We keep getting asked for a seal for 96-well PCR plates: a clear, single-use adhesive film that a lab tech presses on by hand before cycling and peels off afterwards. Plan on 2,000,000 sheets a year in packs of 100, at no more than 12 cents each to make, packed. We're an ordinary labware firm with moulding, thermoforming, die cutting, heat sealing, printing and a clean packing room, plus the usual suppliers of resin, film, foil, paper, rubber and adhesives.

The plate is polypropylene, 127.76 x 85.48 mm at the base. Its flat top is 123 x 80.6 mm, with one corner cut off by 4 mm and four gripper notches 1.5 mm deep in the long edges. The wells are at 9 mm pitch, 12 x 8. Each has a rim 7 mm across outside and 5.5 mm inside, standing 0.5 mm above the top. People lay the film by eye and are easily 2 mm off, and there should still be 2 mm of film past every rim. They wear gloves, need about 7 mm to get hold of, and shouldn't be touching anything sticky. Some sealed plates go on to a robot, and by then nothing may stick out past the base.

Samples reach 95 °C under a 105 °C heated lid that presses with anything from 50 to 300 N. Plates also go into a -20 °C freezer. An 80 microlitre sample may lose 2% at most in 20 hours at 60 °C. You must be able to see the liquid, and whatever can touch it must be free of DNase and RNase. No step should need more than a 20 N pull, and the film has to come off in one piece with no residue.

---

**What 96 small mouths ask of one sheet**

Each well is closed by a ring only (7 - 5.5) / 2 = 0.75 mm wide. At 95 °C the water vapour adds about 0.85 bar and the warmed air about 0.25 bar, so roughly 1.1 bar pushes up on each 5.5 mm mouth. That is 0.11 MPa x 23.8 mm² = 2.6 N a well, or about 250 N a plate. A strong lid carries this. A 50 N lid doesn't, and the adhesive must hold the remaining 200 N, about 2.1 N a well. That is the hardest load on the bond. The other loads come from hands: opening, laying and peeling.

My first question is where the adhesive goes. Leaving it off over the mouths would keep it away from the samples. But the sheet may lie 2 mm off and the ring is 0.75 mm wide, so a bare window would land on a rim and leak. I coat the whole underside. The adhesive over the mouths can then meet splashes and condensate, so it must be a nuclease-free grade.

For the face, foil would hide the liquid, and oriented polypropylene shrinks near the lid's temperature. I take clear, heat-set polyester, 0.051 mm thick. For the adhesive, a rubber-based one goes soft under the lid. A silicone one would stand the heat, but it costs more and needs a special release liner, so at 12 cents a sheet I pass it over. A crosslinked acrylic, 0.042 mm thick, is soft enough to flow into the rims' texture, and the crosslinks resist creep. It comes rated from -20 to 120 °C. The film is then 0.093 mm thick in all.

**Something to hold that isn't there later**

The outermost rims reach 53 mm from the plate's centre lengthways and 35 mm sideways. I make the sheet 78.4 mm wide. That leaves 4.2 mm of film past the side rims, or 2.2 mm when it is laid 2 mm off. A sheet of 80.4 mm would use nearly all of the top's width, but laid 2 mm off both ways its corner would pass the base's rounded one by 0.3 mm.

The ends are harder. A finger needs 7 mm, and the film may be 2 mm off, so I need at least 9 mm beyond the plate's top. The base sticks out only (127.76 - 123) / 2 = 2.4 mm beyond it. A fixed tab that stays inside the base is therefore too short to hold, and a fixed tab that can be held fouls the robot. So the tabs have to come off. I make the sheet 143 mm long, which puts 10 mm beyond the top at each end, and perforate it across at 60.95 mm from the centre. What stays on the plate is 121.9 mm long. I stop at 10 mm because every extra millimetre is film we pay for.

The perforation has two opposite duties. It must tear by hand, yet it must not tear when someone peels the seal off by a tab. I assume a bond of 0.2 N per mm of peel line on polypropylene. The worst line is the end border, pressed onto the plate over the full width: 0.2 x 78.4 = 15.7 N. After that, a column of eight rims takes at most 7.7 N, counting 0.8 N for the side borders.

Each row has 20 slits 3 mm long with 0.8 mm bridges between them, which leaves 1.6 mm at each edge. Taking 200 MPa for the polyester and ignoring the adhesive, an inner bridge breaks at 200 x 0.8 x 0.051 = 8.2 N and an edge bridge at 16.3 N. A straight pull spreads over many bridges; seven of them would hold 57 N if they shared evenly. A pull from one corner loads the edge bridge alone, which tops the 15.7 N by only 4%, too little on assumed strengths to show that it holds. With the same bridge, a 0.036 mm face would give way at 11.5 N, so I stay with 0.051 mm. Tearing a tab off on purpose starts at 16.3 N, runs at 8.2 N and ends at 16.3 N on the far edge bridge, inside the 20 N limit.

Direction matters when tearing. One rim lets go at about 0.2 x 4.3 = 0.9 N if the film is pulled upward. The user must pin the panel along the row and draw the tab outward and down.

**Keeping gloves off the adhesive**

A one-piece liner would leave sticky ends as soon as it was peeled. Separate covers stuck on the tabs would mean placing 4,000,000 pieces a year, which the cost aim speaks against. Leaving the tabs uncoated needs adhesive laid down in register with the die. Instead I keep the liner that the roll comes with and slit it twice from behind. The centre piece, 124 mm long, peels off before use. The two 9.5 mm strips stay on under the tabs for good.

The liner is siliconised kraft paper, 0.08 mm thick. At an assumed 0.02 N per mm it releases at 0.02 x 78.4 = 1.6 N, a tenth of the pull of the end border on the plate, so the adhesive should stay with the film. Bending a tab back with about 1 N opens the slit and raises the edge of the centre piece. The slit at the other end stops the peel, so both strips stay on.

I put the slits 62 mm from the centre, 1.05 mm outboard of the perforations. A tear then runs through film alone and never through paper. The slits also fall 0.5 mm beyond the plate's top, so no paper lies under a centred film there.

**One roll, one stroke**

A coater supplies the finished laminate: siliconised paper, adhesive and corona-treated polyester, 0.173 mm in all. We cut it film side up with a steel-rule die. One stroke cuts the outline through everything, perforates down to the liner, and slits the liner from below, stopping in the adhesive. Nothing is placed by hand and no adhesive is bared in the making. The process asks for one even gauge, edges that are flush in all layers, and rounded corners so that the waste web strips cleanly; I use 3 mm. At 30 strokes a minute, 2,000,000 sheets take 1,111 press hours. Moulding or thermoforming would add tooling and give nothing that a flat sheet needs.

The order is: coat and laminate at the supplier, cut, strip the waste, inspect, count and bag in hundreds. The user fills the plate, bends a tab, peels the centre liner, lays the film on the rims and presses it down, first over the wells and then round the border.

**Against the brief**

- Film past every rim, 2 mm: met. Laid 2 mm off, 39.2 - 35 - 2 = 2.2 mm remains at the sides and 5.95 mm at the ends.
- Something to hold, 7 mm: met with the tabs on, with 8 mm at the worse end when 2 mm off. Missed once both tabs are gone. The film must then be picked up over the cut corner, where about 1.7 mm overhangs if it is centred and possibly none if it isn't. Two opposite corners of the panel must keep a triangle of liner 7 mm deep, so that one always lies over the cut corner. Its slits must keep paper clear of the tear. At 1.05 mm on both sides of it, that leaves the centre liner a tongue 2.1 mm wide, which may rip off in the peel, so the run of the slits has to be worked out. The glued border left there, about 10 - 7 = 3 mm if centred but only 0.2 mm if 2 mm off both ways, has to be tested.
- Nothing past the base for the robot: met with both tabs off, even with the film 2 mm off both ways at once. It then reaches 62.95 mm lengthways against 63.88 mm, and 41.2 mm sideways against 42.74 mm. The base's corner is rounded to 3.18 mm, and the film's square corner lies 2.25 mm and 1.64 mm out from the centre of that round. That is √(2.25² + 1.64²) = 2.78 mm, so it stays 0.4 mm inside.
- Nothing sticky under the gloves: met while opening and laying, as long as the fingers stay on the paper strips. Missed on a torn-off tab, which carries a band of bare adhesive about 1 mm wide, where the film overhangs the gripper notches and the cut corner, and along any edge of the top that the film overhangs when it is laid 2 mm off. At the long edges, film that keeps 2 mm past the rims can't avoid that last overhang; at the ends a shorter panel could, but its paper-backed corners might then lie on a rim. So I ask the buyer: are these narrow sticky bands acceptable?
- Pull under 20 N: 16.3 N at most by sums that rest on assumed bond and film strengths; to be tested.
- Off in one piece, no residue: to be tested. The edge bridge has only 0.6 N in hand on a corner pull, so a stronger bond would need a square pull on the tab. The bond after a hot cycle has to be measured before release. If it is stronger, the edge bridges must grow; at 1.9 mm they tear at 19.4 N, which nearly uses up the 20 N.
- Hot seal: to be tested, above all under a 50 N lid.
- Freezer: the stock is rated to -20 °C with nothing in hand; to be tested.
- Water loss: to be tested. The polyester is unbroken over every mouth, but some vapour passes through it, so the loss at 60 °C also has to be worked out, against 0.02 x 80 = 1.6 mg a well.
- Seeing the liquid: met by the clear face and adhesive.
- DNase and RNase: a nuclease-free adhesive is specified; to be tested on each lot.
- 2,000,000 a year: met at the press, if it keeps up 30 strokes a minute, with 1,111 hours against about 2,000 in a one-shift year. The hours for inspecting and bagging 20,000 packs have yet to be worked out.
- 12 cents: not costed. Laminate, press time, inspection and the bag, which isn't in the model yet, must be priced before release. The acrylic adhesive, the paper liner, the short tabs and the single stroke all serve it.

One more trade-off comes from the width. A centred film stops 1.1 mm inside the long edges, but it still covers the gripper notches by 39.2 - 38.8 = 0.4 mm, and a film 2 mm off hangs 41.2 - 40.3 = 0.9 mm over one side with its adhesive bare. On an 80.4 mm sheet these would be 1.4 mm and 1.9 mm. The narrower sheet brings them down at the cost of border past the rims.

Open points, not yet in the model that follows:

- Paper-backed corners: hold up release until worked out and tested.
- Sticky bands: the buyer's answer is needed before release.
- Bag for 100 sheets: to be designed and priced before release.

design.py (build123d, millimetres) builds the pieces and their assembly, and ends with product, the parts list, where each made piece names the folder of its shop programs. Its other words: bodies: what moves as one, the first standing still; joins: how the copies of a body hold; joints: a tree, each at 0 in the pose drawn; after: joints that move first; holds_by: the pair that keeps a setting, or hand, or load; loose: taken away before the rest moves; flexible: thin and springy; followers: pushed along until they touch; order: each copy with the way it comes from, and how far; show: about six seconds of the product at work; prop: only held or worked on; flexes: a piece that bends as the hinge; limbs: a latch, tab or flap that bends as part of its piece; yearly: how many are made in a year; spec: the ratings, loads, sizes and flows of such a product; aside: pushed off its place meanwhile.

FILE: design.py
from math import radians, sqrt, tan

from build123d import *


# Roll stock, bought coated and lined; one stroke of one die cuts the whole seal from it
FACE_T, ADHESIVE_T, LINER_T = 0.051, 0.042, 0.08
LAMINATE = [("oriented polyester, heat-set and corona-treated", FACE_T),
            ("crosslinked acrylic pressure-sensitive adhesive, nuclease-free, -20 to 120 C", ADHESIVE_T),
            ("kraft release paper, cured silicone toward the adhesive", LINER_T)]
FILM_T = FACE_T + ADHESIVE_T

# Outline, through all plies
FILM_L = 143
FILM_W = 78.4
FILM_R = 3

# Perforations, through film and adhesive
PANEL_L = 121.9  # between the two rows
PERF_COUNT, PERF_L, BRIDGE = 20, 3, 0.8
PERF_W = 0.1  # a slit with no slug, drawn as wide as the rule's bevel opens it
EDGE_BRIDGE = (FILM_W - PERF_COUNT * (PERF_L + BRIDGE) + BRIDGE) / 2  # twice as wide, so that a skew peel starts no tear
PERFORATIONS = GridLocations(PANEL_L, PERF_L + BRIDGE, 2, PERF_COUNT).locations

# Two back slits, through the liner alone: they part it into a centre panel and two strips
STRIP_L = 9.5
LINER_L = FILM_L - 2 * STRIP_L
SLIT_X = LINER_L / 2
BENCH_Y = 145  # the peeled centre liner is laid down behind the plate

# The skirted PCR plate that is sealed: base and flange to ANSI/SLAS 1 and 3 (SBS plate)
BASE_L, BASE_W, BASE_R = 127.76, 85.48, 3.18
FLANGE_H = 2.41
DECK_L, DECK_W, DECK_R = 123, 80.6, 1.5
DECK_Z = 15.5
WALL = 1
DRAFT = 1
KEY_CORNER = 4
NOTCH_X, NOTCH_L, NOTCH_W, NOTCH_H = 27, 4.2, 1.5, 2.5
GATE_PITCH, GATE_D, GATE_H = 36, 2, 0.3
EJECTOR_D, EJECTOR_H = 3, 0.05
FIELD_X, FIELD_L, FIELD_W, FIELD_H = 58.5, 33, 3.5, 0.15
RIB_T, RIB_W, RIB_Z = 0.7, 1, 0.5
FOOT_RIB_X, FOOT_RIB_Y = 41, 22

# Wells to ANSI/SLAS 4 (wells 96)
PITCH, COLUMNS, ROWS = 9, 12, 8
RIM_D, RIM_H = 7, 0.5
RIM_Z = DECK_Z + RIM_H
MOUTH_D = 5.5
WELL_WALL = 0.25
CONE_ANGLE, CONE_L = 17, 11  # cone of a 0.2 ml PCR tube
TIP_Z, TIP_R = 1, 1.2
SHOULDER_Z = TIP_Z + CONE_L
SAMPLE_Z = 9.5
WELLS = GridLocations(PITCH, PITCH, COLUMNS, ROWS).locations

# Handling: travels in mm and degrees, forces in N
TOP_Z = RIM_Z + FILM_T
LINER_Z = RIM_Z - LINER_T
PANEL_X = PANEL_L / 2
FOLD_X = (PANEL_X + SLIT_X) / 2  # a tab folds in the band of bare film between its perforations and its liner
GRIP_X = (FILM_L - STRIP_L) / 2
TACK_X = -(COLUMNS / 2 - 1) * PITCH
LIFT, FOLD, UPRIGHT, TEAR = 125, 180, 90, -30
LINER_TAIL = 5
TO_SHEET = Vector(0, -BENCH_Y, LINER_Z + LIFT)  # from the bench to the underside of the raised sheet
WEIGHT_N, PRESS_N, SQUEEZE_N = 0.015, 20, 8

# The polyester face alone carries a tab: one edge bridge bears the border's peel, any other bridge a column's
YIELD_MPA, BREAK_MPA = 100, 200
FLEX_N = YIELD_MPA * FILM_W * FACE_T**2 / 4 / (GRIP_X - FOLD_X)  # the centre liner backs the bridges, so the full width bends
START_N = BREAK_MPA * EDGE_BRIDGE * FACE_T
TEAR_N = BREAK_MPA * BRIDGE * FACE_T

# Peel
BOND, RELEASE = 0.2, 0.02  # assumed for each mm of peel line, on polypropylene and on silicone
BORDER_END, BORDER_SIDE = 5, 2  # widths that the paddle presses onto the deck
RELEASE_N = RELEASE * FILM_W
BORDER_N = BOND * FILM_W
SIDES_N = BOND * 2 * BORDER_SIDE
PEAK_N = SIDES_N + BOND * ROWS * sqrt(RIM_D**2 - MOUTH_D**2)  # the peel line grazes the mouths of a column
DIP_N = SIDES_N + BOND * ROWS * (RIM_D - MOUTH_D)  # it crosses their centres
# Force against the place of the peel line: over one column, over half the panel, and from right to left
COLUMN_PEEL = [(-RIM_D / 2, SIDES_N), (-MOUTH_D / 2, PEAK_N), (0, DIP_N), (MOUTH_D / 2, PEAK_N), (RIM_D / 2, SIDES_N)]
HALF_PEEL = [((column + 0.5) * PITCH + x, force) for column in range(COLUMNS // 2) for x, force in COLUMN_PEEL]
HALF_PEEL += [(PANEL_X - BORDER_END, BORDER_N), (PANEL_X - 1, BORDER_N), (PANEL_X, WEIGHT_N)]
PANEL_PEEL = HALF_PEEL[::-1] + [(-x, force) for x, force in HALF_PEEL]
PEEL_CURVE = [[UPRIGHT * (PANEL_X - x) / (PANEL_X - TACK_X), force] for x, force in PANEL_PEEL if x > TACK_X]
LAST_CURVE = [[TACK_X - x, force] for x, force in PANEL_PEEL if x < TACK_X]


def make_film():
    """Polyester face with its adhesive coat, which lies at z = 0; a tab beyond each row of perforations."""
    with BuildPart() as film:
        with BuildSketch():
            RectangleRounded(FILM_L, FILM_W, FILM_R)
            with Locations(*PERFORATIONS):
                SlotOverall(PERF_L, PERF_W, rotation=90, mode=Mode.SUBTRACT)
        extrude(amount=FILM_T)
    return film.part


def make_tab_liner():
    """The liner beyond a back slit, about the middle of the sheet."""
    with BuildPart() as strip:
        with BuildSketch():
            RectangleRounded(FILM_L, FILM_W, FILM_R)
        extrude(amount=LINER_T)
        split(bisect_by=Plane.YZ.offset(SLIT_X))
    return strip.part


def make_centre_liner():
    # The liner between the back slits, which covers the adhesive until use
    with BuildPart() as liner:
        with BuildSketch():
            Rectangle(LINER_L, FILM_W)
        extrude(amount=LINER_T)
    return liner.part


def well_form(wall):
    """The room inside one well, grown by a wall."""
    top_r = MOUTH_D / 2 + wall
    floor_z = TIP_Z + WELL_WALL - wall
    floor_r = top_r - (SHOULDER_Z - floor_z) * tan(radians(CONE_ANGLE / 2))
    with BuildPart() as form:
        with BuildSketch(Plane.XZ) as section:
            Polygon((0, floor_z), (floor_r, floor_z), (top_r, SHOULDER_Z), (top_r, RIM_Z), (0, RIM_Z), align=None)
            fillet(section.vertices().group_by(Axis.Y)[0].sort_by(Axis.X)[-1], TIP_R + wall)
        revolve(axis=Axis.Z)
    return form.part


def make_plate():
    well, bore = well_form(WELL_WALL), well_form(0)
    with BuildPart() as plate:
        # Flange and skirt, with the corner at H1 cut off as a key
        with BuildSketch() as base:
            RectangleRounded(BASE_L, BASE_W, BASE_R)
        extrude(amount=FLANGE_H, taper=DRAFT)
        with BuildSketch(Plane.XY.offset(DECK_Z)) as deck:
            Rectangle(DECK_L, DECK_W)
            chamfer(deck.vertices().sort_by_distance((-DECK_L, -DECK_W))[0], KEY_CORNER)
            fillet(deck.vertices(), DECK_R)
        extrude(amount=FLANGE_H - DECK_Z, taper=-DRAFT)

        # Hollow underside
        with BuildSketch():
            offset(base.sketch_local, -WALL)
        extrude(amount=FLANGE_H - WALL, taper=DRAFT, mode=Mode.SUBTRACT)
        with BuildSketch(Plane.XY.offset(DECK_Z - WALL)):
            offset(deck.sketch_local, -WALL)
        extrude(amount=WALL - DECK_Z, taper=-DRAFT, mode=Mode.SUBTRACT)

        # Ribs inside the skirt and under the flange
        with BuildSketch(Plane.XY.offset(FLANGE_H - WALL)):
            with GridLocations(DECK_L - 2 * WALL, (ROWS - 1) * PITCH, 2, 2):
                Rectangle(2 * RIB_W, RIB_T)
            with GridLocations(0, DECK_W - 2 * WALL, 1, 2):
                Rectangle(RIB_T, 2 * RIB_W)
        extrude(amount=DECK_Z - FLANGE_H)
        with BuildSketch(Plane.XY.offset(RIB_Z)):
            with GridLocations(FOOT_RIB_X, 0, 3, 1):
                Rectangle(RIB_T, BASE_W - WALL)
            with GridLocations(0, 2 * FOOT_RIB_Y, 1, 2):
                Rectangle(BASE_L - WALL, RIB_T)
            Rectangle(DECK_L - 2 * WALL, DECK_W - 2 * WALL, mode=Mode.SUBTRACT)
        extrude(amount=FLANGE_H - WALL - RIB_Z)

        # Gripper notches, gate dimples, label field and ejector marks
        with BuildSketch(Plane.XY.offset(DECK_Z)):
            with GridLocations(2 * NOTCH_X, DECK_W, 2, 2):
                Rectangle(NOTCH_L, 2 * NOTCH_W)
        extrude(amount=-NOTCH_H, mode=Mode.SUBTRACT)
        with BuildSketch(Plane.XY.offset(DECK_Z)):
            with GridLocations(GATE_PITCH, GATE_PITCH, 3, 2):
                Circle(GATE_D / 2)
        extrude(amount=-GATE_H, mode=Mode.SUBTRACT)
        with BuildSketch(Plane.XY.offset(DECK_Z)):
            with Locations((FIELD_X, 0)):
                SlotOverall(FIELD_L, FIELD_W, rotation=90)
        extrude(amount=-FIELD_H, mode=Mode.SUBTRACT)
        with BuildSketch(Plane.XY.offset(DECK_Z - WALL)):
            with GridLocations(2 * PITCH, 2 * PITCH, COLUMNS // 2, ROWS // 2):
                Circle(EJECTOR_D / 2)
            with GridLocations(COLUMNS * PITCH, (ROWS - 2) * PITCH, 2, 2):
                Circle(EJECTOR_D / 2)
            with GridLocations(COLUMNS * PITCH, ROWS * PITCH, 2, 2):
                Circle(EJECTOR_D / 2)
        extrude(amount=EJECTOR_H, mode=Mode.SUBTRACT)

        # Wells, with the raised rims that the film seals on
        with BuildSketch(Plane.XY.offset(DECK_Z)):
            with Locations(*WELLS):
                Circle(RIM_D / 2)
        extrude(amount=RIM_H)
        with Locations(*WELLS):
            add(well)
            add(bore, mode=Mode.SUBTRACT)
    return plate.part


def make_sample():
    """The liquid in one well."""
    bore = well_form(0)
    with BuildPart() as sample:
        add(bore)
        split(bisect_by=Plane.XY.offset(SAMPLE_Z), keep=Keep.BOTTOM)
    return sample.part


if __name__ == "__main__":
    tab_liner, sample = make_tab_liner(), make_sample()
    assembly = Compound(children=[
        Location((0, 0, RIM_Z)) * make_film(),  # Sealing film-1
        Location((0, 0, LINER_Z), (0, 0, 180)) * tab_liner,  # Tab liner-1
        Location((0, 0, LINER_Z)) * tab_liner,  # Tab liner-2
        Location((0, BENCH_Y, 0)) * make_centre_liner(),  # Centre liner-1
        Location((0, 0, 0)) * make_plate(),  # PCR plate-1
        *[place * sample for place in WELLS],  # Sample
    ])

FILM, PLATE, LINER = "Sealing film-1", "PCR plate-1", "Centre liner-1"
LEFT_STRIP, RIGHT_STRIP = "Tab liner-1", "Tab liner-2"
SAMPLES = [f"Sample-{n + 1}" for n in range(len(WELLS))]
AS_SOLD = {"lift": LIFT, "peel": 0, "backing": TO_SHEET.length}  # the fully lined sheet, held over the plate
UNPEELED = {LINER: [0, -BENCH_Y, LINER_Z]}  # the centre liner in its place between the strips
TAB_FOLD = {"at": [-FOLD_X, 0, TOP_Z], "axis": [0, 1, 0], "range": [TEAR, FOLD]}

product = {
    "name": "Adhesive PCR plate sealing film",
    "yearly": 2000000,
    "pieces": {
        # Plies of LAMINATE, each named by its base: acrylic-coated polyester and siliconised paper
        "Sealing film": {"folder": "film", "material": "polyester film", "plies": LAMINATE[:2], "finish": "clear",
                         "flexible": True},
        "Tab liner": {"folder": "tab_liner", "material": "kraft paper", "plies": LAMINATE[2:], "finish": "#99a39b paper"},
        "Centre liner": {"folder": "centre_liner", "material": "kraft paper", "plies": LAMINATE[2:],
                         "finish": "#99a39b paper"},
        "PCR plate": {"bought": "96-well skirted PCR plate", "material": "PP medical", "finish": "translucent #a4b4b9 plastic",
                      "prop": True},
        "Sample": {"bought": "red aqueous sample, 80 microlitres", "material": "water", "finish": "#b42318 plastic",
                   "grams": 0.08, "prop": True},
    },
    "bodies": {"plate": [PLATE], "film": [FILM], "left tab": [LEFT_STRIP], "right tab": [RIGHT_STRIP], "liner": [LINER]},
    # The tab liners cling peelably to the film's own pressure-sensitive adhesive
    "joins": [[LEFT_STRIP, FILM, "glue"], [RIGHT_STRIP, FILM, "glue"], *[[name, PLATE, "rests"] for name in SAMPLES]],
    "joints": [
        # The adhesive holds the film on all rims until it is peeled; the hand lifts it with no guide
        {"name": "lift", "type": "slide", "on": "plate", "moves": "film", "at": [0, 0, RIM_Z],
         "axis": [0, 0, 1], "range": [0, LIFT], "loose": True, "holds_by": [FILM, PLATE], "after": {"peel": UPRIGHT}},
        # At the end of this travel the centre liner lies on the adhesive; at 0 it has been peeled and laid down
        {"name": "backing", "type": "slide", "on": "plate", "moves": "liner", "at": [0, BENCH_Y, 0],
         "axis": list(TO_SHEET.normalized()), "range": [0, TO_SHEET.length], "loose": True,
         "after": {"lift": LIFT, "peel": 0}},
        {"name": "end tab", "type": "hinge", "on": "film", "moves": "left tab", **TAB_FOLD, "flexes": FILM},
        {"name": "peel", "type": "hinge", "on": "film", "moves": "right tab", "at": [TACK_X, 0, TOP_Z],
         "axis": [0, -1, 0], "range": [0, FOLD], "flexes": FILM},
    ],
    "limbs": [
        # The film over the left tab liner, which goes with it
        {"name": "tab film", "of": FILM, "box": [[-FILM_L, -FILM_W, -1], [-SLIT_X, FILM_W, 1]], **TAB_FOLD},
        {"name": "liner peel", "of": LINER, "box": [[-FILM_L, -FILM_W, -1], [SLIT_X - LINER_TAIL, FILM_W, 1]],
         "at": [SLIT_X - LINER_TAIL, BENCH_Y, 0], "axis": [0, -1, 0], "range": [0, FOLD], "after": AS_SOLD},
    ],
    "followers": [{"joint": "tab film", "between": ["tab film", LEFT_STRIP], "toward": -1}],
    "order": [
        # The plies as they leave the die together: the sheet as sold, with no adhesive bare
        {"group": "seal", "steps": [
            {"put": [LINER]},
            {"put": [LEFT_STRIP, RIGHT_STRIP], "from": [0, 0, 1], "travel": 10, "aside": UNPEELED},
            {"put": [FILM], "from": [0, 0, 1], "travel": 10, "aside": UNPEELED}]},
        # The user fills the plate, peels the centre liner and lays the film
        {"put": [PLATE]},
        {"put": SAMPLES, "from": [0, 0, 1], "travel": 20},
        {"put": ["@seal"], "from": [0, 0, 1], "travel": LIFT},
    ],
    "show": [
        {"move": {"peel": UPRIGHT}, "seconds": 1},
        {"move": {"lift": LIFT, "peel": 0}, "seconds": 0.8},
        {"move": AS_SOLD, "seconds": 0.7},
        {"move": {"end tab": UPRIGHT}, "seconds": 0.5},
        {"move": {"liner peel": 60}, "seconds": 1},
        {"move": {"backing": TO_SHEET.length / 2, "liner peel": 0, "end tab": 0}, "seconds": 0.7},
        {"move": {"backing": 0, "lift": 0, "peel": 25}, "seconds": 1},
        {"move": {"peel": 0}, "seconds": 0.8},
    ],
    "spec": {
        "size": [FILM_L, None, None],
        "mates": [[PLATE, "SBS plate"], [PLATE, "wells 96"]],
        "wetted": [FILM, PLATE],  # splashes and condensate meet the acrylic adhesive, not the polyester
        "meets": ["water", "ethanol"],  # ethanol only as a wipe outside
        "range_c": [-20, 120],  # hot only under a cycler's lid, which backs the film against the wells' pressure
        "acts": [
            {"act": "flex tab to open the liner's slit", "joint": "end tab", "from": 0, "to": UPRIGHT, "after": AS_SOLD,
             "grip": LEFT_STRIP, "at": [-GRIP_X, 0, RIM_Z], "hold": FILM, "by": [FILM],
             "curve": [[0, 0], [UPRIGHT, FLEX_N]], "source": "worked"},
            {"act": "liner peel", "joint": "liner peel", "from": 0, "to": FOLD,
             "grip": LINER, "at": [-SLIT_X, BENCH_Y, 0], "hold": LEFT_STRIP, "by": ["adhesive on the silicone release coat"],
             "curve": [[0, 0], [2, RELEASE_N], [FOLD, RELEASE_N]], "source": "worked"},
            {"act": "draw the liner off and lay it down", "joint": "backing", "from": TO_SHEET.length, "to": 0,
             "grip": "liner peel", "at": [LINER_TAIL - SLIT_X, BENCH_Y, 0], "hold": RIGHT_STRIP, "by": ["adhesive on the silicone release coat"],
             "curve": [[TO_SHEET.length, RELEASE_N], [TO_SHEET.length - LINER_TAIL, 0], [0, 0]], "source": "worked"},
            {"act": "align and lower onto the first rims", "joint": "lift", "from": LIFT, "to": 0,
             "grip": LEFT_STRIP, "at": [-GRIP_X, 0, RIM_Z], "hold": PLATE, "by": ["weight"],
             "curve": [[LIFT, -WEIGHT_N], [0, -WEIGHT_N]], "source": "worked"},
            {"act": "press down with a paddle", "joint": "peel", "from": UPRIGHT, "to": 0,
             "grip": FILM, "at": [0, 0, TOP_Z], "hold": PLATE, "by": [[FILM, PLATE], "adhesive"],
             "curve": [[UPRIGHT, 0], [0.2, 0.1], [0, PRESS_N]], "source": "estimate, usual 10 to 30 N"},
            # The paddle pins the panel along the row, and the tab is drawn outward and down, so that no rim is peeled
            {"act": "tear off the left tab, down over the deck's edge", "joint": "end tab", "from": 0, "to": TEAR,
             "grip": LEFT_STRIP, "at": [-GRIP_X, FILM_R - FILM_W / 2, RIM_Z], "hold": FILM,
             "by": ["tearing of the perforation's bridges"],
             "curve": [[0, 0], [-5, START_N], [-7, TEAR_N], [TEAR + 3, TEAR_N], [TEAR + 1, START_N], [TEAR, 0]],
             "source": "worked"},
            {"act": "plate grip", "mate": "SBS nest", "grip": PLATE, "at": [0, -DECK_W / 2, DECK_Z / 2],
             "by": ["weight"], "curve": [[0, 0], [1, SQUEEZE_N], [30, SQUEEZE_N]],
             "source": "estimate, usual 5 to 26 N"},
            {"act": "seal peel", "joint": "peel", "from": 0, "to": UPRIGHT,
             "grip": RIGHT_STRIP, "at": [GRIP_X, 0, RIM_Z], "hold": PLATE, "by": [[FILM, PLATE], "adhesive"],
             "curve": [*PEEL_CURVE, [UPRIGHT, SIDES_N]], "source": "worked"},
            {"act": "pull off the last column", "joint": "lift", "from": 0, "to": LIFT,
             "grip": RIGHT_STRIP, "at": [GRIP_X, 0, RIM_Z], "hold": PLATE, "by": [[FILM, PLATE], "adhesive"],
             "curve": [[0, SIDES_N], *LAST_CURVE, [LIFT, WEIGHT_N]], "source": "worked"},
        ],
    },
}
